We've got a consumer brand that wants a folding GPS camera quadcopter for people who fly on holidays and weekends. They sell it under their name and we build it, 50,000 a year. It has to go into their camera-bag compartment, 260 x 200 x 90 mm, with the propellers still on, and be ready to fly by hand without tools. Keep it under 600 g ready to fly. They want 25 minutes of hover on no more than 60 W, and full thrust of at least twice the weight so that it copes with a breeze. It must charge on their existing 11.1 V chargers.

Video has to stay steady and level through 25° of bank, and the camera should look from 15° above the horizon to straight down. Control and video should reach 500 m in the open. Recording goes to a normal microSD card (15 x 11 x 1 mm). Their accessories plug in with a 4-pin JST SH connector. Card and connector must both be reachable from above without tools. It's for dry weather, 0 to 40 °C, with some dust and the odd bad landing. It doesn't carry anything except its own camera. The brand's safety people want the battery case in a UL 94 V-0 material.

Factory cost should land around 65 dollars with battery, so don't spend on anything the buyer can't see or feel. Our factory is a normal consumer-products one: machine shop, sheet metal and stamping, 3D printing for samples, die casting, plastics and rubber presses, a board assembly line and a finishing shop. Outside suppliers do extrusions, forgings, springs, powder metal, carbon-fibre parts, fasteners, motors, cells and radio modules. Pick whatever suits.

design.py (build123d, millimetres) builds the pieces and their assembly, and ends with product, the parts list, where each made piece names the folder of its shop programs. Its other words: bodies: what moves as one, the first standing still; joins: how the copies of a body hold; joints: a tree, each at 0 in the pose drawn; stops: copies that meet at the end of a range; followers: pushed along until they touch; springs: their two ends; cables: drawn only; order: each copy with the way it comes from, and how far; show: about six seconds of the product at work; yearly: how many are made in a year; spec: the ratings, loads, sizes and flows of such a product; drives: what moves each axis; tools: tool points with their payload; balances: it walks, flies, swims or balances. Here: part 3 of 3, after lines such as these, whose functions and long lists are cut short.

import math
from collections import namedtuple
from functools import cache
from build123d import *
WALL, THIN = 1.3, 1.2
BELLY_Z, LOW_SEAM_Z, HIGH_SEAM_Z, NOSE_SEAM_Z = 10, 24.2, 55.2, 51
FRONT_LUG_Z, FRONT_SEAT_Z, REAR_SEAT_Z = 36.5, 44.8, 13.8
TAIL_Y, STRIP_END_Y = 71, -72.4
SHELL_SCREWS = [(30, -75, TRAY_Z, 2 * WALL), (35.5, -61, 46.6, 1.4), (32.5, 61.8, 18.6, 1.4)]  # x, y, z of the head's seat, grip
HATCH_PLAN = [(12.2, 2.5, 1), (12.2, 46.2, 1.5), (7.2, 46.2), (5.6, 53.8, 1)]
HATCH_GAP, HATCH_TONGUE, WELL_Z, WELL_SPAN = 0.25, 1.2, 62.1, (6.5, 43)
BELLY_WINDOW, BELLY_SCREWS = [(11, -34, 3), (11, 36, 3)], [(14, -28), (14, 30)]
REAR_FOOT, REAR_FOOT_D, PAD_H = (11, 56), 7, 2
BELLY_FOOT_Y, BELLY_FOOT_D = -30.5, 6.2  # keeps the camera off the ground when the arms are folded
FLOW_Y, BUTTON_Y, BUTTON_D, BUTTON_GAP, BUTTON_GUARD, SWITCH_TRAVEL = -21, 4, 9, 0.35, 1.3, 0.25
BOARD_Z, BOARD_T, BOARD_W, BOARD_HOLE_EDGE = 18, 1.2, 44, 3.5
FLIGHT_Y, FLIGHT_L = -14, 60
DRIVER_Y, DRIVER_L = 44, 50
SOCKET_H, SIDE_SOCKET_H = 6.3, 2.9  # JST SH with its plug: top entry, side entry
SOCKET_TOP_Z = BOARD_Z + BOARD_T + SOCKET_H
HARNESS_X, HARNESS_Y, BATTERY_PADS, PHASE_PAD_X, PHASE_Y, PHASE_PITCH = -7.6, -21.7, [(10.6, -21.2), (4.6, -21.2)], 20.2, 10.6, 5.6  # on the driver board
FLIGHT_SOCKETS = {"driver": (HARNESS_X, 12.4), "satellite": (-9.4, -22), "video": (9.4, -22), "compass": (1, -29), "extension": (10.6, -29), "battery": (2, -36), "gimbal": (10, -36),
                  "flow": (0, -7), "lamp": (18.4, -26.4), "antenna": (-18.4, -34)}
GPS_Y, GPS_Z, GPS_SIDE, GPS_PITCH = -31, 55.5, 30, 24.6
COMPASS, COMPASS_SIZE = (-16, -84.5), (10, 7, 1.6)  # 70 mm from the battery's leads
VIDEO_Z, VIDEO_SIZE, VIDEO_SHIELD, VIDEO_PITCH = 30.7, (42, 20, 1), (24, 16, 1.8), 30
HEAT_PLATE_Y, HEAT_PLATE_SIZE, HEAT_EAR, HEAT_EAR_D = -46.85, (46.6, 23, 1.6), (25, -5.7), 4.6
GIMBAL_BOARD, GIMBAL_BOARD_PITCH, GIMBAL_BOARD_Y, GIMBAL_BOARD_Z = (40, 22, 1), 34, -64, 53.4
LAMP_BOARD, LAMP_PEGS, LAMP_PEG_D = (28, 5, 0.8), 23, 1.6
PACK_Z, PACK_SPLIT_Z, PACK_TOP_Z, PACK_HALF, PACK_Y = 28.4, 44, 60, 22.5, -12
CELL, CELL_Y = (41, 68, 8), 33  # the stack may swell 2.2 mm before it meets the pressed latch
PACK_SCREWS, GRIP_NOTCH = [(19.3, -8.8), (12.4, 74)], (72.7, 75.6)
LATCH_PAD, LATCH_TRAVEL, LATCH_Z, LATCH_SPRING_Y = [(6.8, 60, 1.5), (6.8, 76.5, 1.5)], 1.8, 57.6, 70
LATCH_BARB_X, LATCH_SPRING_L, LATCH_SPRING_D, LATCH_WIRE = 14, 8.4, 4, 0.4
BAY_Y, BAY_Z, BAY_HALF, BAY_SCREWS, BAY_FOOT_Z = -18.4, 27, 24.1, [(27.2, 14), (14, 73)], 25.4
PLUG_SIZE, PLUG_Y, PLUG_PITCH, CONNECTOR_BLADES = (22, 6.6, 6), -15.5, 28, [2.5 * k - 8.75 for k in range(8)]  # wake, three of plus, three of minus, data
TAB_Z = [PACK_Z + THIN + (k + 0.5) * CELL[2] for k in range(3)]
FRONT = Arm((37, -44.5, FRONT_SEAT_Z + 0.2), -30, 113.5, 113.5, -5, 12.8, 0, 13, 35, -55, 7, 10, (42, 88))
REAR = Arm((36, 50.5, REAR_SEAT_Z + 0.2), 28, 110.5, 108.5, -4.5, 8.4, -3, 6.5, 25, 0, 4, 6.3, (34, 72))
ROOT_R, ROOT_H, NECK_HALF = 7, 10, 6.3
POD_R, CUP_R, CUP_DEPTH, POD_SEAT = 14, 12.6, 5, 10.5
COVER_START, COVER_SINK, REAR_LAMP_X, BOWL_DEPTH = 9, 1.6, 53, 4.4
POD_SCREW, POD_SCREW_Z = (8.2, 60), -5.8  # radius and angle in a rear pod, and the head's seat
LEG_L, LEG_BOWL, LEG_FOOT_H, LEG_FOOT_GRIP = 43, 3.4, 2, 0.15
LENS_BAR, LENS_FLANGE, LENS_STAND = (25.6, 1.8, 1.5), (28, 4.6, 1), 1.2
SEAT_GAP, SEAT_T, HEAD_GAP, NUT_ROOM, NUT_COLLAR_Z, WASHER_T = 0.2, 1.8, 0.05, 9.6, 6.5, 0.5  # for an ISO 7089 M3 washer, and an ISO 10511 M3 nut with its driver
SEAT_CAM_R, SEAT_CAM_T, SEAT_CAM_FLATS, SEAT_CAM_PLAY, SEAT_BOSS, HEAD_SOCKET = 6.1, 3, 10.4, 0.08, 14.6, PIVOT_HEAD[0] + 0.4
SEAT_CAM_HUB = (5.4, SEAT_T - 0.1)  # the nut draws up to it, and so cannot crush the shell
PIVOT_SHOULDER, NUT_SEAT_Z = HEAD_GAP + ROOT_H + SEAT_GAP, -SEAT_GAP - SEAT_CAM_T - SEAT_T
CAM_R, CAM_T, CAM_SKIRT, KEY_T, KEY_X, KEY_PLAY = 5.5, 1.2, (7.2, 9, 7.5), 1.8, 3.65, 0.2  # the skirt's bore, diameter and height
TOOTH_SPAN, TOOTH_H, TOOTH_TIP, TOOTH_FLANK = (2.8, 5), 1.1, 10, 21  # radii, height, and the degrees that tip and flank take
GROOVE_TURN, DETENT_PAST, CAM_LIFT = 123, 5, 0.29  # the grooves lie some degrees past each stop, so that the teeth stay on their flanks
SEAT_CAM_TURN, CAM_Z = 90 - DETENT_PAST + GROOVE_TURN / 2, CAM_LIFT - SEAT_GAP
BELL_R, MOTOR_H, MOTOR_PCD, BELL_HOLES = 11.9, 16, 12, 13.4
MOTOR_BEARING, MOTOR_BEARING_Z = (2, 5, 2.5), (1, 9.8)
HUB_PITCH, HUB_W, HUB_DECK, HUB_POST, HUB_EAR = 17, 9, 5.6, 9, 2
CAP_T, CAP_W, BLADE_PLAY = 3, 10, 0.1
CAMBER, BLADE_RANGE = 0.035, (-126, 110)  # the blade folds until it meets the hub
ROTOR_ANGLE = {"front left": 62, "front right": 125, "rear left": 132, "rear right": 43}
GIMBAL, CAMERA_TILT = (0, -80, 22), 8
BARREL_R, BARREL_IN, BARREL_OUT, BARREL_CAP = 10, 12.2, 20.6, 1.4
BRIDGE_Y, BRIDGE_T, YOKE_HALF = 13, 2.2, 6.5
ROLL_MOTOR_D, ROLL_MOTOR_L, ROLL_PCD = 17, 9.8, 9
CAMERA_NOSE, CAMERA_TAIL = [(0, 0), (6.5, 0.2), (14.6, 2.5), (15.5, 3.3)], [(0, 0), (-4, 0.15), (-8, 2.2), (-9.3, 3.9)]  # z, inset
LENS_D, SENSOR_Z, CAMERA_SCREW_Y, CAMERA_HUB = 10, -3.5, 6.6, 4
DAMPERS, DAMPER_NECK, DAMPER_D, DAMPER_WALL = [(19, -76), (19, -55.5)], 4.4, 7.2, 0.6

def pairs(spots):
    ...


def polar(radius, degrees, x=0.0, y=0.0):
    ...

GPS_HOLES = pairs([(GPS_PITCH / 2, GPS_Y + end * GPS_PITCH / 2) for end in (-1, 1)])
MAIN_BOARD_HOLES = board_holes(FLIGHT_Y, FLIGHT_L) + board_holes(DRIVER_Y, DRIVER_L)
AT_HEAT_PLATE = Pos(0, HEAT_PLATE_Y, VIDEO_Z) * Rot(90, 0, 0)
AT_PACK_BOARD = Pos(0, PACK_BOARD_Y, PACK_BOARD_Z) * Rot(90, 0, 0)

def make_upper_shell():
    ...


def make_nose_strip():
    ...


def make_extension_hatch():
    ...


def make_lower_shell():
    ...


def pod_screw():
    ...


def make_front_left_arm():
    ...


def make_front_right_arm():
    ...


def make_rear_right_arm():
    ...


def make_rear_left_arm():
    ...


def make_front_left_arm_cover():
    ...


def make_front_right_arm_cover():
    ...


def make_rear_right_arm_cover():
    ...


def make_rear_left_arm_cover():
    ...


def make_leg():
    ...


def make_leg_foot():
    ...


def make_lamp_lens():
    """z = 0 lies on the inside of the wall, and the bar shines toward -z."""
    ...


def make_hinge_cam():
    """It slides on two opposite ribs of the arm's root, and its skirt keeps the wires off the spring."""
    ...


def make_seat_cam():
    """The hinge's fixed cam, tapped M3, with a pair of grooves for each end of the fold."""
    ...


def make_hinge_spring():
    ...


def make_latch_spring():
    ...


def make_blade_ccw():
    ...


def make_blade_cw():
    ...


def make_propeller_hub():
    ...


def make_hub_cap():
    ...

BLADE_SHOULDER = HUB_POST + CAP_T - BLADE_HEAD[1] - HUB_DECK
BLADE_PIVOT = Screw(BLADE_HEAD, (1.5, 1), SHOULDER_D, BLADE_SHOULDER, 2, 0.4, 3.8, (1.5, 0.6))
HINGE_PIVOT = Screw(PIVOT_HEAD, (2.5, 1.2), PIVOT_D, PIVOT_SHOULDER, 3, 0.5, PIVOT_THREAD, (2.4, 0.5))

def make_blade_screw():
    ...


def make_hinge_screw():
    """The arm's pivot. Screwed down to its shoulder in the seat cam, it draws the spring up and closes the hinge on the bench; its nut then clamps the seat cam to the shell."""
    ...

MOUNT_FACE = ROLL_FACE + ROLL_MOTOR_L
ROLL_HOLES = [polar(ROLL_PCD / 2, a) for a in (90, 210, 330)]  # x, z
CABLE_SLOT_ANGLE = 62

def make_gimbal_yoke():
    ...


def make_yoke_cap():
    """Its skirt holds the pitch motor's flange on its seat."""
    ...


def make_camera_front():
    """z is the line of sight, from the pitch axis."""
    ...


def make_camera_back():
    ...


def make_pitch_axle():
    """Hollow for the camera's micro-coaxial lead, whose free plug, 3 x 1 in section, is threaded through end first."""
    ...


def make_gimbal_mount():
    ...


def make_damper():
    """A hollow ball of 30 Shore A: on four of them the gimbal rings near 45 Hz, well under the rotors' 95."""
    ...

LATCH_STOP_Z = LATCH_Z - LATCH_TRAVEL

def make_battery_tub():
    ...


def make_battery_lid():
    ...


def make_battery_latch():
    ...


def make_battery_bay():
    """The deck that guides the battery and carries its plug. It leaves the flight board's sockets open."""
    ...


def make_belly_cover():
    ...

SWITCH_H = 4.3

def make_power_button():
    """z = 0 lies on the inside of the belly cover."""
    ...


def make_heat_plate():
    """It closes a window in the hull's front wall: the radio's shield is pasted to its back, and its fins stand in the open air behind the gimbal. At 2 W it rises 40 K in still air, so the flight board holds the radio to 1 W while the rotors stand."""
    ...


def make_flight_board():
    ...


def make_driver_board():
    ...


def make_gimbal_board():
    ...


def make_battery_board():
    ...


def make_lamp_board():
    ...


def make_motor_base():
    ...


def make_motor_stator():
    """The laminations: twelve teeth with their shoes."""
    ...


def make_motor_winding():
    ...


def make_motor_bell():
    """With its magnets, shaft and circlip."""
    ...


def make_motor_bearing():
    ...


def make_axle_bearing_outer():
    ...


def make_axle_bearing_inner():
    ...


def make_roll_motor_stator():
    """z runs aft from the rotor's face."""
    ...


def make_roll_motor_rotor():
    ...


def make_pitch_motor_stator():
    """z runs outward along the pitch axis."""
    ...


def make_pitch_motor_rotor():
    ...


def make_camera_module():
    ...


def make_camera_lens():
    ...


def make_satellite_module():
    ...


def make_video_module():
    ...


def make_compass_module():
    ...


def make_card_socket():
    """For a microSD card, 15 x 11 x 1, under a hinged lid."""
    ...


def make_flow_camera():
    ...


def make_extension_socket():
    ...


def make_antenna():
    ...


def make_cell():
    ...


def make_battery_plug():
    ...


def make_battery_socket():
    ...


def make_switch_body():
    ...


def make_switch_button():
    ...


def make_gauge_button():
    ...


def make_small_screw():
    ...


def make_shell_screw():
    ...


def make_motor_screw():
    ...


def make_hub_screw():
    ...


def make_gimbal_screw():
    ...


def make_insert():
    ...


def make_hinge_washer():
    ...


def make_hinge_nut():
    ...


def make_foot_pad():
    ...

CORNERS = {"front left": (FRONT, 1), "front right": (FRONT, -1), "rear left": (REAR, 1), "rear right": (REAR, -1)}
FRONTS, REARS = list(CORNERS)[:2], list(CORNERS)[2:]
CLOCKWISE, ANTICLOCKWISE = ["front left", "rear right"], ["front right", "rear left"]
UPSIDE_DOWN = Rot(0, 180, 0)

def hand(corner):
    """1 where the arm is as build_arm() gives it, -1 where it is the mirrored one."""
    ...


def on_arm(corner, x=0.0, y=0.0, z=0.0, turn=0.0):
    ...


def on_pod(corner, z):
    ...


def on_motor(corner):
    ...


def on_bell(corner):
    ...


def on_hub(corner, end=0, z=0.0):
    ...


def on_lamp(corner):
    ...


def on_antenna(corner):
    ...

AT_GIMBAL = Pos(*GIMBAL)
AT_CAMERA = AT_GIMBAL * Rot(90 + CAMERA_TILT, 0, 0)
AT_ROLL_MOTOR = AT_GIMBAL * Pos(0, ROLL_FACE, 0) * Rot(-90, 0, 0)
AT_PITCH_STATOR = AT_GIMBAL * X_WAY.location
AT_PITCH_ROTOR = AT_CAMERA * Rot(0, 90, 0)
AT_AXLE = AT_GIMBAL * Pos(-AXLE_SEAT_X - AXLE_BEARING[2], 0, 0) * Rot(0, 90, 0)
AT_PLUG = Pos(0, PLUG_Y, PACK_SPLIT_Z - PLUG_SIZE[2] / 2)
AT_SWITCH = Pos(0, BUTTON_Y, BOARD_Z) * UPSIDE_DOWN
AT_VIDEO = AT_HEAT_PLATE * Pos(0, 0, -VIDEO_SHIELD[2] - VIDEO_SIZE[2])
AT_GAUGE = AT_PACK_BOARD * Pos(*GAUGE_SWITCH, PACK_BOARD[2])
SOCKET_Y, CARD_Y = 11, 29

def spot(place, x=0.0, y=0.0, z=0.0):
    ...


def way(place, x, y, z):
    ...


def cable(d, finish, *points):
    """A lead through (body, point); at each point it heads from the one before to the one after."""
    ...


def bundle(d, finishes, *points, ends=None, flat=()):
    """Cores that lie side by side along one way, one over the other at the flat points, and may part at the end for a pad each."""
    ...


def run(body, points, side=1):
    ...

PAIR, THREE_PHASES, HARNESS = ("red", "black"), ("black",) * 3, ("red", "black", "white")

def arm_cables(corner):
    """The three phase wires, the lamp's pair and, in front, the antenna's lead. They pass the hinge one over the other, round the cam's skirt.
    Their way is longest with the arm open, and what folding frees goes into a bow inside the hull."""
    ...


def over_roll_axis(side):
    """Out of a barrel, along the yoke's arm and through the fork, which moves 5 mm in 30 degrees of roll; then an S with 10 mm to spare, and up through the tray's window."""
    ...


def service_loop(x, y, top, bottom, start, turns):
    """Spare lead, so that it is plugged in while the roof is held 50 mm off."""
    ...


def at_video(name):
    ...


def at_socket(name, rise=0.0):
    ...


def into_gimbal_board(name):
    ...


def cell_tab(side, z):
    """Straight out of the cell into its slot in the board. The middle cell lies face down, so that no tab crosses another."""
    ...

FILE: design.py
# Rails: 11.1 V, 5 A in hover and 16 A at full speed (laid out for 22 A) from the three cells, through the battery board's 30 A fuse and cut-off switches, the blade connector
# and a twisted 18 AWG pair to the driver board. The plug, like a charger's, bridges the wake blade to plus; the data blade reports the cells to the flight board.
# 5 V, 2 A from the driver board's converter, which a long press on the power button starts and the flight controller holds on; 3.3 V, 0.5 A from the flight board's regulator.
# Four rotor motors: one three-phase bridge each on the driver board, 2.4 A in hover, 5.4 A at full speed and 8 A peak, by three thin-walled 24 AWG wires through each arm's hinge.
# Four lamps, 5 V: the front ones from the flight board, the rear ones from the driver board, by a pair in each arm.
# Roll and pitch motors with their Hall encoders, 5 V, 0.4 A: three half bridges each on the gimbal board, by a lead with a plug. The camera's own inertial sensor, on a branch of its lead, closes their loops.
# Camera: a micro-coaxial bundle through the pitch axle to the video module, which the card socket's lead joins too. Antennas: left leg to the video module, right leg to the flight board's receiver.
# Satellite module, compass, flow camera, video module, gimbal board, driver board and extension socket: a harness each to the flight board.
# There is no brake and no stop button: the transmitter's stop command ends the drive signals, and pulling the battery is the hard disconnect.
# The flight board also ends them by itself when a blade jams, the aircraft tips over or the link fails after landing; the driver board stops the motors when those signals fail.
CABLES = [
    *(lead for corner in CORNERS for lead in arm_cables(corner)),
    *(cable(2.4, colour, *run("frame", [(3.75 * side, -17.3, 41), (2 * side, -20, 36), (1.25 * side, -21, 30), (1.25 * side, -18.6, 24.6), (1.25 * side, -11, 23.6), (2.4, -2, 23.6 - 1.25 * side),
                                        (5 - 1.25 * side, 8, 23.6), (pad_x, 18, 23), (pad_x, DRIVER_Y + pad_y, BOARD_Z + 1.6)]))
      for side, colour, (pad_x, pad_y) in zip((-1, 1), ("red rubber", "black rubber"), BATTERY_PADS)),
    *bundle(0.5, ("white", "black"), *run("frame", [(CONNECTOR_BLADES[-1], -17.3, 41), (7.6, -20, 36), (3.4, -25, 30.6), (-1.6, -31, 30), (1, -35.4, 28.6), at_socket("battery")])),
    *(cell_tab(side, z) for z in TAB_Z for side in (1, -1)),
    *bundle(0.7, HARNESS, *run("frame", [at_socket("driver"), (HARNESS_X, 14.4, 27.2), (HARNESS_X, 20.3, 27.2), (HARNESS_X, DRIVER_Y + HARNESS_Y, SOCKET_TOP_Z)])),
    *bundle(0.7, HARNESS, *run("frame", [(-6, -20.6, GPS_Z), (-6.4, -22, 51.6), *service_loop(-9, -30, 49, 32, 110, 2), at_socket("satellite", 3), at_socket("satellite")])),
    *bundle(0.5, HARNESS, *run("frame", [(COMPASS[0] - COMPASS_SIZE[0] / 2, COMPASS[1], 45.8), (-24, -82, 45.8), (-24.6, -72, 45.8), (-24.4, -52, 45.8), (-22.6, -45, 45.8), (-20, -40, 42), (-14, -38.6, 32),
                                         (-4, -36, 28.4), (1.4, -30.6, 28.4), at_socket("compass")])),
    *bundle(0.7, HARNESS, *run("frame", [at_video("flight"), (3.6, -36.4, 30.4), (6.6, -30, 29.4), (9, -24.4, 28.6), at_socket("video")])),
    *bundle(0.5, HARNESS, *run("frame", [(0, FLOW_Y + 6, BELLY_Z + 3.8), (2, -12, 13.8), (7, -9, 13.4), (8, -3.6, 13.2), (0, -3.2, 13), (-8, -3.6, 13.2), (-8, -11, 14.4), (-2.6, -13, 16),
                                         (0, FLIGHT_SOCKETS["flow"][1] - 2.6, BOARD_Z - SIDE_SOCKET_H / 2)])),
    *bundle(0.5, HARNESS, *run("frame", [(0, 8.85, 63.4), (0, 2, 62.6), (1, -9, 62), (2.4, -13.8, 59), (4, -15, 53), (6.6, -20.6, 48), *service_loop(5.6, -29.5, 42, 32, 90, 1.75), at_socket("extension", 3), at_socket("extension")])),
    *bundle(0.5, HARNESS, *run("frame", [(4, CARD_Y - 8.25, 63), (6.4, 16, 62.8), (6.4, 7, 62.8), (6.4, 1, 62.4), (7, -9, 62), (10, -14, 58), (15.6, -16, 52), (16, -23, 51), *service_loop(9, -30, 51, 45, 45, 1.75),
                                         (13.6, -36, 41), (9.4, -38.4, 38), at_video("card")])),
    *bundle(0.7, HARNESS, *run("frame", [*reversed(into_gimbal_board("supply")), (15.4, -47.6, 48), (16.4, -42.6, 46), (16.6, -39, 42), (15, -38.4, 34), (11, -36.6, 29.6), at_socket("gimbal")])),
    *bundle(0.5, THREE_PHASES, *run("frame", [(-8.5, -56.3, 22), (-10.2, -56.3, 26), (-10, -54, 36), (-9.6, -51, 44), (-7.4, -48.8, 48.6), *into_gimbal_board("roll")])),
    *bundle(0.5, THREE_PHASES, *over_roll_axis(1), *run("frame", [(8, -48.4, 49), *into_gimbal_board("pitch")])),
    *bundle(0.5, ("black", "grey"), *run("camera", [(x, *GIMBAL[1:]) for x in (-5, -14.6)]), *run("yoke", [(-17.8, *polar(1.4, CABLE_SLOT_ANGLE, *GIMBAL[1:]))]), *over_roll_axis(-1),
            ends=[[(-10.6, -45, 48.4), (-9, -39.6, 46), (-7, -38.6, 41), at_video("camera")], [(-13.4, -48.4, 49), *into_gimbal_board("camera")]]),
]


def copies(name, first, count=1):
    return [f"{name}-{first + k}" for k in range(count)]


def share(name, corner, count=1):
    """The copies of a piece that belong to one corner of the aircraft."""
    return copies(name, list(CORNERS).index(corner) * count + 1, count)


def blades(corner):
    group, name = (CLOCKWISE, "Blade CW") if corner in CLOCKWISE else (ANTICLOCKWISE, "Blade CCW")
    return copies(name, 2 * group.index(corner) + 1, 2)


def arm_name(corner):
    return f"{corner.capitalize()} arm"


def put(names, direction, travel=20):
    return {"put": [names] if isinstance(names, str) else names, "from": direction, "travel": travel}


def tapped(d, pitch, *ends):
    return [{"male": False, "d": d, "pitch": pitch, "from": list(a), "to": list(b)} for a, b in ends]


UP, DOWN, AHEAD, AFT, LEFT, RIGHT = [0, 0, 1], [0, 0, -1], [0, -1, 0], [0, 1, 0], [1, 0, 0], [-1, 0, 0]
GREY, BLACK, BLADE_GREY = "#8f9092 plastic", "#1b1b1c plastic", "#505153 plastic"
MOTOR = "brushless outrunner motor 1806, 1400 KV, 11.1 V, 8 A, shaft 2"  # 8 A is its peak, for some seconds in the propeller's wash
ROLL_MOTOR = "brushless gimbal motor 1305 with Hall encoder, 5 V 0.4 A"
PITCH_MOTOR = "brushless gimbal motor 1103 with Hall encoder, flange 17.2, 5 V 0.3 A"
CONNECTOR = "battery blade connector pair, 8 blades, pitch 2.5, 30 A"
SWITCH, GAUGE_BUTTON = "tactile switch 6 x 6 x 4.3, surface mount, 3.5 N", "tactile switch 6 x 6 x 6.5, surface mount, 3.5 N"
MOTOR_SCREW, ROLL_SCREW, HUB_SCREW, BLADE_SCREW = "Motor screw with nylon patch", "Roll screw with nylon patch", "Hub screw with thread lock", "Blade screw with thread lock"
CAMERA_MODULE, AXLE_UNIT = "4K camera module with lens and six-axis inertial sensor (5 V, I2C), on a micro-coaxial lead with a slim plug", "ball bearing MR85ZZ, 5 x 8 x 2.5"
SMALL_SCREWS = ["Board screw", "Bay screw", "Belly screw", "Plug screw", "Heat plate screw", "Pack screw", "Pod screw", "Receiver screw", "Gimbal board screw", "Camera screw", "Arm cover screw", "Cap screw"]


def made(name, material, finish, **more):
    return {name: {"folder": name.lower().replace(" ", "_"), "material": material, "finish": finish, **more}}


def headed(name, folder, screw, material, finish):
    thread = {"male": True, "d": screw.size, "pitch": screw.pitch, "from": [0, 0, -screw.shoulder - screw.relief[1]], "to": [0, 0, -screw.shoulder - screw.thread]}
    return {name: {"folder": folder, "material": material, "finish": finish, "threads": [thread]}}


def unit(name, bought, material, finish, grams, **more):
    return {name: {"bought": bought, "material": material, "finish": finish, "grams": grams, **more}}


PIECES = {
    **{k: v for name in ("Upper shell", "Lower shell", "Extension hatch", "Belly cover", "Power button", *(arm_name(c) + " cover" for c in CORNERS)) for k, v in made(name, "ABS", GREY).items()},
    **{k: v for name in ("Leg", *map(arm_name, CORNERS)) for k, v in made(name, "PA6-GF30", GREY).items()},
    **made("Nose strip", "PC", "#4a4b4e plastic"), **made("Battery bay", "ABS", BLACK), **made("Battery tub", "PC-ABS V0", GREY), **made("Battery lid", "PC-ABS V0", GREY), **made("Battery latch", "PC-ABS V0", GREY),
    **made("Leg foot", "TPE", "black rubber"), **made("Lamp lens", "PC", "clear"), **made("Hinge cam", "acetal (POM)", "black plastic"),
    **made("Seat cam", "sintered steel", "blackened steel", threads=tapped(HINGE_PIVOT.size, HINGE_PIVOT.pitch, ((0, 0, 0), (0, 0, -SEAT_CAM_T - SEAT_CAM_HUB[1])))),
    **made("Hinge spring", "spring steel", "steel"), **made("Latch spring", "stainless steel 304", "stainless steel"),
    **made("Propeller hub", "PA6-GF30", BLACK), **made("Hub cap", "PA6-GF30", "#333436 plastic"), **made("Blade CW", "PA6-GF30", BLADE_GREY), **made("Blade CCW", "PA6-GF30", BLADE_GREY),
    **headed(BLADE_SCREW, "blade_screw", BLADE_PIVOT, "stainless steel 304", "stainless steel"), **headed("Hinge screw", "hinge_screw", HINGE_PIVOT, "bolt steel 23MnB4", "zinc steel"),
    **made("Gimbal mount", "PC", BLACK), **made("Gimbal yoke", "PC", BLACK), **made("Yoke cap", "ABS", BLACK), **made("Camera front", "ABS", BLACK), **made("Camera back", "ABS", BLACK),
    **made("Damper", "silicone", "black rubber"), **made("Pitch axle", "brass C360", "brass"),
    **made("Heat plate", "aluminium A380", "black paint", threads=tapped(2, 0.4, *[((x, 0, -VIDEO_SHIELD[2]), (x, 0, HEAT_PLATE_SIZE[2])) for x in (VIDEO_PITCH / 2, -VIDEO_PITCH / 2)])),
    **{k: v for name in ("Flight board", "Driver board", "Gimbal board", "Battery board", "Lamp board") for k, v in made(name, "FR4", "green").items()},
    **unit("Motor base", MOTOR, "aluminium", "black anodised", 1.4, threads=tapped(2, 0.4, *[((*polar(MOTOR_PCD / 2, a), 0), (*polar(MOTOR_PCD / 2, a), 3)) for a in (0, 120, 240)])),
    **unit("Motor stator", MOTOR, "electrical steel", "steel", 4.9), **unit("Motor winding", MOTOR, "copper", "copper", 4), **unit("Motor bearing", MOTOR, "steel", "steel", 0.25),
    **unit("Motor bell", MOTOR, "aluminium and steel", "#18181a paint", 10.2, threads=tapped(2, 0.4, *[((0, y, MOTOR_H), (0, y, MOTOR_H - 2.3)) for y in (BELL_HOLES / 2, -BELL_HOLES / 2)])),
    **unit("Roll motor stator", ROLL_MOTOR, "aluminium", "black anodised", 3.8, threads=tapped(1.6, 0.35, *[((x, -z, ROLL_MOTOR_L), (x, -z, ROLL_MOTOR_L - 2.5)) for x, z in ROLL_HOLES])),
    **unit("Roll motor rotor", ROLL_MOTOR, "aluminium and steel", "black anodised", 3.4, threads=tapped(1.6, 0.35, *[((x, -z, 0), (x, -z, 2.5)) for x, z in ROLL_HOLES])),
    **unit("Pitch motor stator", PITCH_MOTOR, "aluminium", "black anodised", 2.4), **unit("Pitch motor rotor", PITCH_MOTOR, "aluminium and steel", "black anodised", 1.9),
    **unit("Axle bearing outer ring", AXLE_UNIT, "steel", "steel", 0.22), **unit("Axle bearing inner ring", AXLE_UNIT, "steel", "steel", 0.18),
    **unit("Camera module", CAMERA_MODULE, "FR4", "black plastic", 3.2), **unit("Camera lens", CAMERA_MODULE, "glass", "clear", 0.2),
    **unit("Satellite module", "GPS and GLONASS receiver module with 18 mm patch, 3.3 V", "ceramic", "#c9b69c plastic", 8.5),
    **unit("Compass module", "three-axis magnetometer module 10 x 7, 3.3 V, on its lead", "FR4", "black plastic", 0.3),
    **unit("Video module", "5 GHz WiFi video module, 5 V 2 W", "FR4", "#1c3f7a plastic", 6),
    **unit("Card socket", "microSD socket with hinged lid, on its lead", "PA6", "stainless steel", 0.4),
    **unit("Flow camera", "optical flow camera module 12 x 12, 3.3 V", "FR4", "black plastic", 1),
    **unit("Extension socket", "JST SH socket, 4 pins, on its lead", "PA6", "white plastic", 0.1),
    **unit("Antenna", "coil antenna for 2.4 and 5 GHz, 1.8 x 22, on a 0.8 mm coaxial lead", "brass", "brass", 0.5),
    **unit("Cell", "lithium polymer pouch cell 804168, 3.7 V, 2.85 Ah, 15 C", "lithium polymer", "aluminium", 46.5),
    **unit("Battery plug", CONNECTOR, "PA6", "black plastic", 2.2), **unit("Battery socket", CONNECTOR, "PA6", "black plastic", 1.8),
    **unit("Power switch body", SWITCH, "pa6", "black plastic", 0.25), **unit("Power switch button", SWITCH, "pom", "grey plastic", 0.025),
    **unit("Gauge switch body", GAUGE_BUTTON, "pa6", "black plastic", 0.25), **unit("Gauge switch button", GAUGE_BUTTON, "pom", "grey plastic", 0.05),
    **{name: {"bought": "TAPPING 1.7x6", "finish": "blackened steel"} for name in SMALL_SCREWS},
    "Shell screw": {"bought": "TAPPING 2x8", "finish": "blackened steel"},
    MOTOR_SCREW: {"bought": "ISO7045 M2x8", "finish": "blackened steel"},
    **{name: {"bought": "ISO7045 M2x4", "finish": "blackened steel"} for name in (HUB_SCREW, "Video screw")},
    ROLL_SCREW: {"bought": "ISO7045 M1.6x4", "finish": "blackened steel"},
    "Hub insert": {"bought": "INSERT M2x3"}, "Hinge washer": {"bought": "ISO7089 M3"}, "Hinge nut": {"bought": "ISO10511 M3"}, "Foot pad": {"bought": "FOOT 6x2"},
}

BODIES = {
    "frame": ["Lower shell-1"],
    "yoke": ["Gimbal yoke-1", "Roll motor rotor-1", *copies(ROLL_SCREW, 4, 3), "Pitch motor stator-1", "Axle bearing outer ring-1", *copies("Yoke cap", 1, 2)],
    "camera": ["Camera front-1", "Camera back-1", "Camera module-1", "Camera lens-1", *copies("Camera screw", 1, 2), "Pitch motor rotor-1", "Pitch axle-1", "Axle bearing inner ring-1"],
    "battery": ["Battery tub-1", "Battery lid-1", *copies("Cell", 1, 3), "Battery board-1", "Battery socket-1", "Gauge switch body-1", "Latch spring-1", *copies("Pack screw", 1, 4)],
    "latch": ["Battery latch-1"], "button": ["Power button-1"], "switch": ["Power switch button-1"], "gauge": ["Gauge switch button-1"],
}
JOINTS = [
    {"name": "gimbal roll", "type": "hinge", "on": "frame", "moves": "yoke", "at": list(GIMBAL), "axis": AFT, "range": [-30, 30]},
    {"name": "gimbal pitch", "type": "hinge", "on": "yoke", "moves": "camera", "at": list(GIMBAL), "axis": LEFT, "range": [-20 - CAMERA_TILT, 90 - CAMERA_TILT]},
    {"name": "battery", "type": "slide", "on": "frame", "moves": "battery", "at": [0, TAIL_Y, PACK_SPLIT_Z], "axis": AFT, "range": [0, 95], "comes_out": True,
     "after": {"battery latch": LATCH_TRAVEL}, "holds_by": ["Battery latch-1", "Upper shell-1"]},
    {"name": "battery latch", "type": "slide", "on": "battery", "moves": "latch", "at": [0, LATCH_SPRING_Y, LATCH_Z], "axis": DOWN, "range": [0, LATCH_TRAVEL]},
    {"name": "power button", "type": "slide", "on": "frame", "moves": "button", "at": [0, BUTTON_Y, BELLY_Z], "axis": UP, "range": [0, BUTTON_GAP + SWITCH_TRAVEL]},
    {"name": "power switch", "type": "slide", "on": "frame", "moves": "switch", "at": [0, BUTTON_Y, BOARD_Z - SWITCH_H], "axis": UP, "range": [0, SWITCH_TRAVEL]},
    {"name": "gauge switch", "type": "slide", "on": "battery", "moves": "gauge", "at": spot(AT_GAUGE), "axis": AFT, "range": [0, SWITCH_TRAVEL]},
]
DRIVES = [
    {"joint": "gimbal roll", "by": ["Roll motor stator-1", "Roll motor rotor-1"], "rated": 0.004, "peak": 0.008, "speed": 120},
    {"joint": "gimbal pitch", "by": ["Pitch motor stator-1", "Pitch motor rotor-1"], "rated": 0.003, "peak": 0.006, "speed": 120},
]
JOINS = [
    ["Extension hatch-1", "Upper shell-1", "snap"], ["Extension socket-1", "Upper shell-1", "glue"], ["Card socket-1", "Upper shell-1", "glue"],
    ["Flow camera-1", "Belly cover-1", "glue"], ["Camera lens-1", "Camera module-1", "glue"],
    ["Compass module-1", "Lower shell-1", "glue"],
    ["Cell-1", "Battery tub-1", "glue"], ["Cell-2", "Cell-1", "glue"], ["Cell-3", "Cell-2", "glue"],  # double-sided tape
    ["Battery socket-1", "Battery board-1", "solder"], ["Gauge switch body-1", "Battery board-1", "solder"], ["Power switch body-1", "Flight board-1", "solder"],
    ["Pitch motor stator-1", "Gimbal yoke-1", "glue"], ["Axle bearing outer ring-1", "Gimbal yoke-1", "glue"], ["Axle bearing inner ring-1", "Pitch axle-1", "glue"],
    ["Pitch axle-1", "Camera front-1", "glue"], ["Pitch motor rotor-1", "Camera front-1", "glue"], ["Foot pad-3", "Belly cover-1", "glue"],
    *([name, "Gimbal yoke-1", "glue"] for name in copies("Yoke cap", 1, 2)), *([name, "Lower shell-1", "glue"] for name in copies("Foot pad", 1, 2)),  # the pads are self-adhesive
    *([name, piece, "snap"] for name in copies("Damper", 1, 4) for piece in ("Gimbal mount-1", "Lower shell-1")),  # their barbs are pulled through the holes
]
STOPS = [
    {"joint": "battery latch", "at": 0, "between": ["Battery latch-1", "Battery lid-1"]}, {"joint": "battery latch", "at": LATCH_TRAVEL, "between": ["Battery latch-1", "Battery tub-1"]},
    {"joint": "power button", "at": 0, "between": ["Power button-1", "Belly cover-1"]},
]
FOLLOWERS = [{"joint": "power switch", "between": ["Power switch button-1", "Power button-1"], "toward": -1}]
SPRINGS = [{"copy": "Latch spring-1", "from": ["battery", [0, LATCH_SPRING_Y, LATCH_STOP_Z]], "to": ["latch", [0, LATCH_SPRING_Y, LATCH_STOP_Z + LATCH_SPRING_L]]}]
ARM_STEPS, PROPELLER_STEPS = [], []


def stowed(corner):
    """The propeller as it is laid along its arm for folding."""
    hub, first, second = (90, 88, -88) if corner in FRONTS else (-15, -124, 34)
    turn = -hand(corner) * (on_arm(corner, turn=hub).orientation.Z - ROTOR_ANGLE[corner]) % 360
    return {f"{corner} rotor": round(turn, 1), f"{corner} blade 1": hand(corner) * first, f"{corner} blade 2": hand(corner) * second}


STOWED = {joint: value for corner in CORNERS for joint, value in stowed(corner).items()}
FOLDED_REAR = {joint: value for corner in REARS for joint, value in {**stowed(corner), f"{corner} fold": REAR.fold}.items()}  # the rear arms fold first

for corner, (arm, side) in CORNERS.items():
    body, cover, rotor = f"{arm_name(corner)}-1", f"{arm_name(corner)} cover-1", f"{corner} rotor"
    (lens,), (lamp,), (cam,), (seat,), (spring,), (hub,) = (share(name, corner) for name in ("Lamp lens", "Lamp board", "Hinge cam", "Seat cam", "Hinge spring", "Propeller hub"))
    motor = [*share("Motor base", corner), *share("Motor stator", corner), *share("Motor winding", corner), *share("Motor bearing", corner, 2)]
    leg = [*share("Leg", corner), *share("Leg foot", corner), *share("Antenna", corner)] if arm is FRONT else []
    motor_screws = share(MOTOR_SCREW, corner, 3)
    cover_screws = share("Arm cover screw", corner, 2) + ([] if leg else copies("Pod screw", REARS.index(corner) + 1))
    BODIES[f"{corner} arm"] = [body, cover, lens, lamp, spring, *motor, *motor_screws, *cover_screws, *leg]
    BODIES[f"{corner} cam"] = [cam]
    BODIES[rotor] = [*share("Motor bell", corner), hub, *share("Hub cap", corner), *share("Cap screw", corner),
                     *(copy for name in ("Hub insert", BLADE_SCREW, HUB_SCREW) for copy in share(name, corner, 2))]
    JOINTS += [
        {"name": f"{corner} fold", "type": "hinge", "on": "frame", "moves": f"{corner} arm", "at": spot(on_arm(corner)), "axis": [0, 0, hand(corner)], "range": [0, arm.fold],
         "holds_by": [cam, seat], "after": {**stowed(corner), **(FOLDED_REAR if arm is FRONT else {})}},
        {"name": f"{corner} detent", "type": "slide", "on": f"{corner} arm", "moves": f"{corner} cam", "at": spot(on_arm(corner)), "axis": UP, "range": [-CAM_LIFT, TOOTH_H - CAM_LIFT]},
        {"name": rotor, "type": "hinge", "on": f"{corner} arm", "moves": rotor, "at": spot(on_motor(corner)), "axis": [0, 0, -hand(corner)]},
    ]
    for number, (end, blade) in enumerate(zip((1, -1), blades(corner)), 1):
        BODIES[f"{corner} blade {number}"] = [blade]
        JOINTS.append({"name": f"{corner} blade {number}", "type": "hinge", "on": rotor, "moves": f"{corner} blade {number}", "at": spot(on_hub(corner, end, HUB_DECK)), "axis": UP,
                       "range": sorted(hand(corner) * end for end in BLADE_RANGE), "holds_by": "load"})
    # The propeller hovers at 5,700 rpm and 0.014 N m. At the controller's limit of 9,000 rpm it lifts 3.2 N and takes 0.035 N m; the rest of the peak accelerates it
    DRIVES.append({"joint": rotor, "by": [*share("Motor stator", corner), *share("Motor bell", corner)], "rated": 0.03, "peak": 0.05, "speed": 54000})
    FOLLOWERS.append({"joint": f"{corner} detent", "between": [cam, seat], "toward": -1})
    SPRINGS.append({"copy": spring, "from": [f"{corner} cam", spot(on_arm(corner), z=CAM_Z + CAM_T)], "to": [f"{corner} arm", spot(on_arm(corner), z=ROOT_H - THIN)]})
    STOPS += [{"joint": f"{corner} fold", "at": end, "between": [body, "Lower shell-1"]} for end in (0, arm.fold)]
    JOINS += [[lens, leg[0] if leg else cover, "glue"], [lamp, lens, "glue"]]
    JOINS += [[insert, hub, "press"] for insert in share("Hub insert", corner, 2)]
    JOINS += [[leg[1], leg[0], "press"], [leg[2], leg[0], "glue"]] if leg else []

    # The arm is built aside, on its back, with its motor, lamp, cover and leg, and its hinge is closed there; it then drops into its pocket as one
    lamp_steps = {"group": f"{corner} lamp", "steps": [{"put": [lens]}, put(lamp, way(on_lamp(corner), 0, 0, 1), 5)]}
    if leg:
        under_pod = [{"put": [leg[0]]}, put(leg[1], DOWN, 8), put(leg[2], way(on_antenna(corner), 0, 0, 1), 45), lamp_steps, put(f"@{corner} lamp", way(on_lamp(corner), 1, 0, 0), 34)]
    else:
        under_pod = [{"put": [cover]}, lamp_steps, put(f"@{corner} lamp", UP, 10)]
    ARM_STEPS += [{"group": f"{corner} arm", "steps": [
        {"put": [body]}, put([*motor, *share("Motor bell", corner)], UP), put(motor_screws[:1] if leg else motor_screws, DOWN),
        {"group": f"{corner} underside", "steps": under_pod}, put(f"@{corner} underside", DOWN), *([put(motor_screws[1:], DOWN), put(cover, DOWN)] if leg else []), put(cover_screws, DOWN),
        put(spring, DOWN), put(cam, DOWN), put(seat, DOWN), put(share("Hinge screw", corner), UP, 25)]},
        put(f"@{corner} arm", UP, 30), put(share("Hinge washer", corner), DOWN), put(share("Hinge nut", corner), DOWN)]
    PROPELLER_STEPS += [
        {"group": f"{corner} hub", "steps": [{"put": [hub]}, put(share("Hub insert", corner, 2), UP, 8)]}, put(f"@{corner} hub", UP), put(share(HUB_SCREW, corner, 2), UP),
        put(blades(corner), UP), put(share("Hub cap", corner), UP), put(share("Cap screw", corner), UP), put(share(BLADE_SCREW, corner, 2), UP)]

ORDER = [
    {"put": ["Lower shell-1"]}, put(copies("Foot pad", 1, 2), DOWN),
    {"group": "flight board", "steps": [{"put": ["Flight board-1"]}, put(["Power switch body-1", "Power switch button-1"], DOWN)]},
    put("@flight board", UP, 50), put("Driver board-1", UP, 50), put(copies("Board screw", 1, 8), UP, 50),
    *ARM_STEPS,  # their wires are soldered and plugged while both boards lie open
    {"group": "video", "steps": [{"put": ["Heat plate-1"]}, put("Video module-1", AFT), put(copies("Video screw", 1, 2), AFT)]},
    put("@video", AHEAD, 60), put(copies("Heat plate screw", 1, 2), AHEAD, 30),
    {"group": "gimbal", "steps": [  # built, bonded and tested on the bench, and changed as one
        {"put": ["Gimbal mount-1"]}, put(["Roll motor stator-1", "Roll motor rotor-1"], AHEAD, 40), put(copies(ROLL_SCREW, 1, 3), AFT), put("Gimbal board-1", UP),
        put(copies("Gimbal board screw", 1, 2), UP), put(copies("Damper", 1, 4), DOWN, 15),
        {"group": "yoke", "steps": [{"put": ["Gimbal yoke-1"]}, put(["Axle bearing outer ring-1", "Axle bearing inner ring-1"], RIGHT)]},
        put("@yoke", AHEAD, 40), put(copies(ROLL_SCREW, 4, 3), AHEAD, 40),
        {"group": "camera", "steps": [{"put": ["Camera front-1"]}, put(["Camera module-1", "Camera lens-1"], way(AT_CAMERA, 0, 0, -1), 25), put("Camera back-1", way(AT_CAMERA, 0, 0, -1)),
                                      put(copies("Camera screw", 1, 2), way(AT_CAMERA, 0, 0, -1))]},
        put("@camera", AHEAD, 40), put(["Pitch motor stator-1", "Pitch motor rotor-1"], LEFT), put("Pitch axle-1", RIGHT), put("Yoke cap-1", LEFT), put("Yoke cap-2", RIGHT)]},
    {"put": ["@gimbal"], "path": [[0, 0, 3], [0, -60, 0]]}, put("Compass module-1", UP), put("Nose strip-1", AHEAD, 35),
    {"group": "bay", "steps": [{"put": ["Battery bay-1"]}, put("Battery plug-1", UP), put(copies("Plug screw", 1, 2), UP)]},
    put("@bay", UP, 50), put(copies("Bay screw", 1, 4), UP, 40),
    {"group": "roof", "steps": [{"put": ["Upper shell-1"]}, put("Satellite module-1", DOWN, 45), put(copies("Receiver screw", 1, 4), DOWN, 45), put(["Extension socket-1", "Card socket-1"], UP)]},
    put("@roof", UP, 50), put(copies("Shell screw", 1, 6), DOWN, 50),
    {"group": "belly", "steps": [{"put": ["Belly cover-1"]}, put("Flow camera-1", UP), put("Power button-1", UP), put("Foot pad-3", DOWN)]},
    put("@belly", DOWN), put(copies("Belly screw", 1, 4), DOWN),
    {**put("Extension hatch-1", [0, 0.92, 0.39]), "turn": {"at": [0, HATCH_PLAN[0][1], 65.1], "axis": LEFT, "angle": 12}},  # tongues first, then swung down until the clip catches
    *PROPELLER_STEPS,
    {"group": "battery", "steps": [
        {"put": ["Battery tub-1"]},
        {"group": "cells", "steps": [{"put": ["Cell-1"]}, put("Cell-2", UP), put("Cell-3", UP)]},
        {"group": "battery board", "steps": [{"put": ["Battery board-1"]}, put("Battery socket-1", AHEAD), put(["Gauge switch body-1", "Gauge switch button-1"], AHEAD)]},
        put(["@cells", "@battery board"], UP, 35),  # the tabs are soldered first
        put("Latch spring-1", UP), put("Battery latch-1", UP), put("Battery lid-1", UP, 30), put(copies("Pack screw", 1, 4), DOWN, 25)]},
    {**put("@battery", AFT, 100), "aside": {"Battery latch-1": [0, 0, -LATCH_TRAVEL]}},  # the shell's catches ride up the barbs' ramps and press the latch down
]


def rotors(degrees):
    return {f"{corner} rotor": degrees for corner in CORNERS}


SHOW = [
    {"move": {**rotors(1080), "gimbal pitch": 90 - CAMERA_TILT}, "seconds": 1.5, "steady": True},
    {"move": {**rotors(1800), "gimbal pitch": 0, "gimbal roll": 25}, "seconds": 1, "steady": True},
    {"move": {**rotors(2520), "gimbal roll": -25}, "seconds": 1, "steady": True},
    {"move": {**{name: 2520 + angle for name, angle in STOWED.items() if "rotor" in name}, "gimbal roll": 0}, "seconds": 0.6},
    {"move": {name: angle for name, angle in STOWED.items() if "blade" in name}, "seconds": 0.6},
    {"move": {f"{corner} fold": REAR.fold for corner in REARS}, "seconds": 1},
    {"move": {f"{corner} fold": FRONT.fold for corner in FRONTS}, "seconds": 1},
]

product = {
    "name": "Folding GPS camera quadcopter",
    "yearly": 50000,
    "pieces": PIECES,
    "bodies": BODIES,
    "joins": JOINS,
    "joints": JOINTS,
    "stops": STOPS,
    "followers": FOLLOWERS,
    "springs": SPRINGS,
    "drives": DRIVES,
    "tools": [{"on": "Camera lens-1", "at": spot(AT_CAMERA, z=CAMERA_NOSE[-1][0] - 0.2), "payload_kg": 0}],
    "balances": True,
    "cables": CABLES,
    "order": ORDER,
    "show": SHOW,
    "spec": {"grams": 500, "volts": 11.1, "watts": 60, "run_hours": 0.42, "use": "outdoor, toy"},
}

if __name__ == "__main__":
    small, blade_screw, bearing, motor_screw, gimbal_screw = make_small_screw(), make_blade_screw(), make_motor_bearing(), make_motor_screw(), make_gimbal_screw()
    shared = {make: make() for make in (make_hinge_cam, make_seat_cam, make_switch_body, make_hinge_spring, make_hinge_screw, make_hinge_washer, make_hinge_nut, make_lamp_lens, make_lamp_board, make_leg, make_leg_foot, make_antenna, make_motor_base, make_motor_stator,
                                        make_motor_winding, make_motor_bell, make_propeller_hub, make_hub_cap, make_insert, make_hub_screw, make_blade_cw, make_blade_ccw, make_damper,
                                        make_yoke_cap, make_cell, make_shell_screw, make_foot_pad)}
    ends = [(corner, end) for corner in CORNERS for end in (1, -1)]
    assembly = Compound(children=[
        Location() * make_lower_shell(),  # Lower shell-1
        Location() * make_upper_shell(),  # Upper shell-1
        Location() * make_nose_strip(),  # Nose strip-1
        Location() * make_extension_hatch(),  # Extension hatch-1
        Location() * make_battery_bay(),  # Battery bay-1
        Location() * make_belly_cover(),  # Belly cover-1
        Pos(0, BUTTON_Y, BELLY_Z) * make_power_button(),  # Power button-1
        *[Pos(x, y, seat) * UPSIDE_DOWN * shared[make_shell_screw] for x, y, seat, grip in pairs(SHELL_SCREWS)],  # Shell screw
        *[Pos(x, y, BELLY_Z - THIN) * UPSIDE_DOWN * small for x, y in pairs(BELLY_SCREWS)],  # Belly screw
        *[Pos(x, y, BAY_FOOT_Z + THIN) * small for x, y in pairs(BAY_SCREWS)],  # Bay screw
        *[Pos(x, y, PAD_H) * shared[make_foot_pad] for x, y in [*pairs([REAR_FOOT]), (0, BELLY_FOOT_Y)]],  # Foot pad
        Pos(0, FLIGHT_Y, BOARD_Z) * make_flight_board(),  # Flight board-1
        Pos(0, DRIVER_Y, BOARD_Z) * make_driver_board(),  # Driver board-1
        *[Pos(x, y, BOARD_Z + BOARD_T) * small for x, y in MAIN_BOARD_HOLES],  # Board screw
        AT_SWITCH * shared[make_switch_body],  # Power switch body-1
        AT_SWITCH * make_switch_button(),  # Power switch button-1
        Pos(0, FLOW_Y, BELLY_Z) * make_flow_camera(),  # Flow camera-1
        Pos(0, GPS_Y, GPS_Z) * make_satellite_module(),  # Satellite module-1
        *[Pos(x, y, GPS_Z) * UPSIDE_DOWN * small for x, y in GPS_HOLES],  # Receiver screw
        Pos(0, SOCKET_Y, WELL_Z) * make_extension_socket(),  # Extension socket-1
        Pos(0, CARD_Y, WELL_Z) * make_card_socket(),  # Card socket-1
        Pos(*COMPASS, FRONT_SEAT_Z) * make_compass_module(),  # Compass module-1
        AT_VIDEO * make_video_module(),  # Video module-1
        AT_HEAT_PLATE * make_heat_plate(),  # Heat plate-1
        *[AT_VIDEO * Pos(x, y) * UPSIDE_DOWN * shared[make_hub_screw] for x, y in pairs([(VIDEO_PITCH / 2, 0)])],  # Video screw
        *[AT_HEAT_PLATE * Pos(x, y, HEAT_PLATE_SIZE[2]) * small for x, y in pairs([HEAT_EAR])],  # Heat plate screw
        AT_PLUG * make_battery_plug(),  # Battery plug-1
        *[AT_PLUG * Pos(x, 0, 1.4) * small for x in (PLUG_PITCH / 2, -PLUG_PITCH / 2)],  # Plug screw
        Location() * make_battery_tub(),  # Battery tub-1
        Location() * make_battery_lid(),  # Battery lid-1
        Location() * make_battery_latch(),  # Battery latch-1
        Pos(0, LATCH_SPRING_Y, LATCH_STOP_Z) * make_latch_spring(),  # Latch spring-1
        *[Pos(0, CELL_Y, PACK_Z + THIN + k * CELL[2]) * shared[make_cell] for k in range(3)],  # Cell
        AT_PACK_BOARD * make_battery_board(),  # Battery board-1
        AT_GAUGE * shared[make_switch_body],  # Gauge switch body-1
        AT_GAUGE * make_gauge_button(),  # Gauge switch button-1
        *[Pos(x, y, PACK_SPLIT_Z - THIN) * UPSIDE_DOWN * small for x, y in pairs(PACK_SCREWS)],  # Pack screw
        AT_PLUG * make_battery_socket(),  # Battery socket-1
        on_arm("front left") * make_front_left_arm(),  # Front left arm-1
        on_arm("front right") * make_front_right_arm(),  # Front right arm-1
        on_arm("rear left") * make_rear_left_arm(),  # Rear left arm-1
        on_arm("rear right") * make_rear_right_arm(),  # Rear right arm-1
        on_arm("front left") * make_front_left_arm_cover(),  # Front left arm cover-1
        on_arm("front right") * make_front_right_arm_cover(),  # Front right arm cover-1
        on_arm("rear left") * make_rear_left_arm_cover(),  # Rear left arm cover-1
        on_arm("rear right") * make_rear_right_arm_cover(),  # Rear right arm cover-1
        *[on_arm(c, x, (arm.wide - NECK_HALF) / 2, arm.bottom + COVER_SINK) * UPSIDE_DOWN * small for c, (arm, side) in CORNERS.items() for x in arm.screws],  # Arm cover screw
        *[on_arm(c, *pod_screw(), POD_SCREW_Z) * UPSIDE_DOWN * small for c in REARS],  # Pod screw
        *[on_arm(c, z=ROOT_H + HEAD_GAP) * shared[make_hinge_screw] for c in CORNERS],  # Hinge screw
        *[on_arm(c, z=NUT_SEAT_Z) * UPSIDE_DOWN * shared[make_hinge_washer] for c in CORNERS],  # Hinge washer
        *[on_arm(c, z=NUT_SEAT_Z - WASHER_T) * UPSIDE_DOWN * shared[make_hinge_nut] for c in CORNERS],  # Hinge nut
        *[on_arm(c, z=-SEAT_GAP, turn=SEAT_CAM_TURN) * shared[make_seat_cam] for c in CORNERS],  # Seat cam
        *[on_arm(c, z=CAM_Z) * shared[make_hinge_cam] for c in CORNERS],  # Hinge cam
        *[on_arm(c, z=CAM_Z + CAM_T) * shared[make_hinge_spring] for c in CORNERS],  # Hinge spring
        *[on_pod(c, 0) * shared[make_leg] for c in FRONTS],  # Leg
        *[on_pod(c, -LEG_L) * shared[make_leg_foot] for c in FRONTS],  # Leg foot
        *[on_antenna(c) * shared[make_antenna] for c in FRONTS],  # Antenna
        *[on_lamp(c) * shared[make_lamp_lens] for c in CORNERS],  # Lamp lens
        *[on_lamp(c) * Pos(0, 0, LENS_FLANGE[2] + LENS_STAND + LAMP_BOARD[2]) * UPSIDE_DOWN * shared[make_lamp_board] for c in CORNERS],  # Lamp board
        *[on_motor(c) * shared[make_motor_base] for c in CORNERS],  # Motor base
        *[on_motor(c) * shared[make_motor_stator] for c in CORNERS],  # Motor stator
        *[on_motor(c) * shared[make_motor_winding] for c in CORNERS],  # Motor winding
        *[on_motor(c) * Pos(0, 0, z) * bearing for c in CORNERS for z in MOTOR_BEARING_Z],  # Motor bearing
        *[on_bell(c) * shared[make_motor_bell] for c in CORNERS],  # Motor bell
        *[on_motor(c) * Pos(*polar(MOTOR_PCD / 2, a), CUP_DEPTH - POD_SEAT) * UPSIDE_DOWN * motor_screw for c in CORNERS for a in (0, 120, 240)],  # Motor screw with nylon patch
        *[on_hub(c) * shared[make_propeller_hub] for c in CORNERS],  # Propeller hub
        *[on_hub(c) * Pos(0, end * BELL_HOLES / 2, HUB_EAR) * shared[make_hub_screw] for c, end in ends],  # Hub screw with thread lock
        *[on_hub(c, end, HUB_DECK) * shared[make_insert] for c, end in ends],  # Hub insert
        *[on_hub(c, end, HUB_DECK + BLADE_PLAY) * shared[make_blade_cw] for c, end in ends if c in CLOCKWISE],  # Blade CW
        *[on_hub(c, end, HUB_DECK + BLADE_PLAY) * shared[make_blade_ccw] for c, end in ends if c in ANTICLOCKWISE],  # Blade CCW
        *[on_hub(c, 0, HUB_POST) * shared[make_hub_cap] for c in CORNERS],  # Hub cap
        *[on_hub(c, 0, HUB_POST + 1.4) * small for c in CORNERS],  # Cap screw
        *[on_hub(c, end, HUB_DECK + BLADE_SHOULDER) * blade_screw for c, end in ends],  # Blade screw with thread lock
        AT_GIMBAL * make_gimbal_mount(),  # Gimbal mount-1
        *[Pos(x, y, FRONT_SEAT_Z) * shared[make_damper] for x, y in pairs(DAMPERS)],  # Damper
        Pos(0, GIMBAL_BOARD_Y, GIMBAL_BOARD_Z) * make_gimbal_board(),  # Gimbal board-1
        *[Pos(x, y, GIMBAL_BOARD_Z + GIMBAL_BOARD[2]) * small for x, y in pairs([(GIMBAL_BOARD_PITCH / 2, GIMBAL_BOARD_Y)])],  # Gimbal board screw
        AT_ROLL_MOTOR * make_roll_motor_stator(),  # Roll motor stator-1
        AT_ROLL_MOTOR * make_roll_motor_rotor(),  # Roll motor rotor-1
        *[AT_GIMBAL * Pos(x, y, z) * Rot(turn, 0, 0) * gimbal_screw for y, turn in ((MOUNT_FACE + 2.2, -90), (BRIDGE_Y, 90)) for x, z in ROLL_HOLES],  # Roll screw with nylon patch
        AT_GIMBAL * make_gimbal_yoke(),  # Gimbal yoke-1
        *[AT_GIMBAL * Rot(CABLE_SLOT_ANGLE + 90 * side, 0, 0) * Rot(0, 90 * side, 0) * Pos(0, 0, BARREL_OUT) * shared[make_yoke_cap] for side in (1, -1)],  # Yoke cap
        AT_PITCH_STATOR * make_pitch_motor_stator(),  # Pitch motor stator-1
        AT_PITCH_ROTOR * make_pitch_motor_rotor(),  # Pitch motor rotor-1
        AT_AXLE * make_axle_bearing_outer(),  # Axle bearing outer ring-1
        AT_AXLE * make_axle_bearing_inner(),  # Axle bearing inner ring-1
        AT_AXLE * make_pitch_axle(),  # Pitch axle-1
        AT_CAMERA * make_camera_front(),  # Camera front-1
        AT_CAMERA * make_camera_back(),  # Camera back-1
        AT_CAMERA * make_camera_module(),  # Camera module-1
        AT_CAMERA * make_camera_lens(),  # Camera lens-1
        *[AT_CAMERA * Pos(0, y, SENSOR_Z - THIN) * UPSIDE_DOWN * small for y in (CAMERA_SCREW_Y, -CAMERA_SCREW_Y)],  # Camera screw
    ])
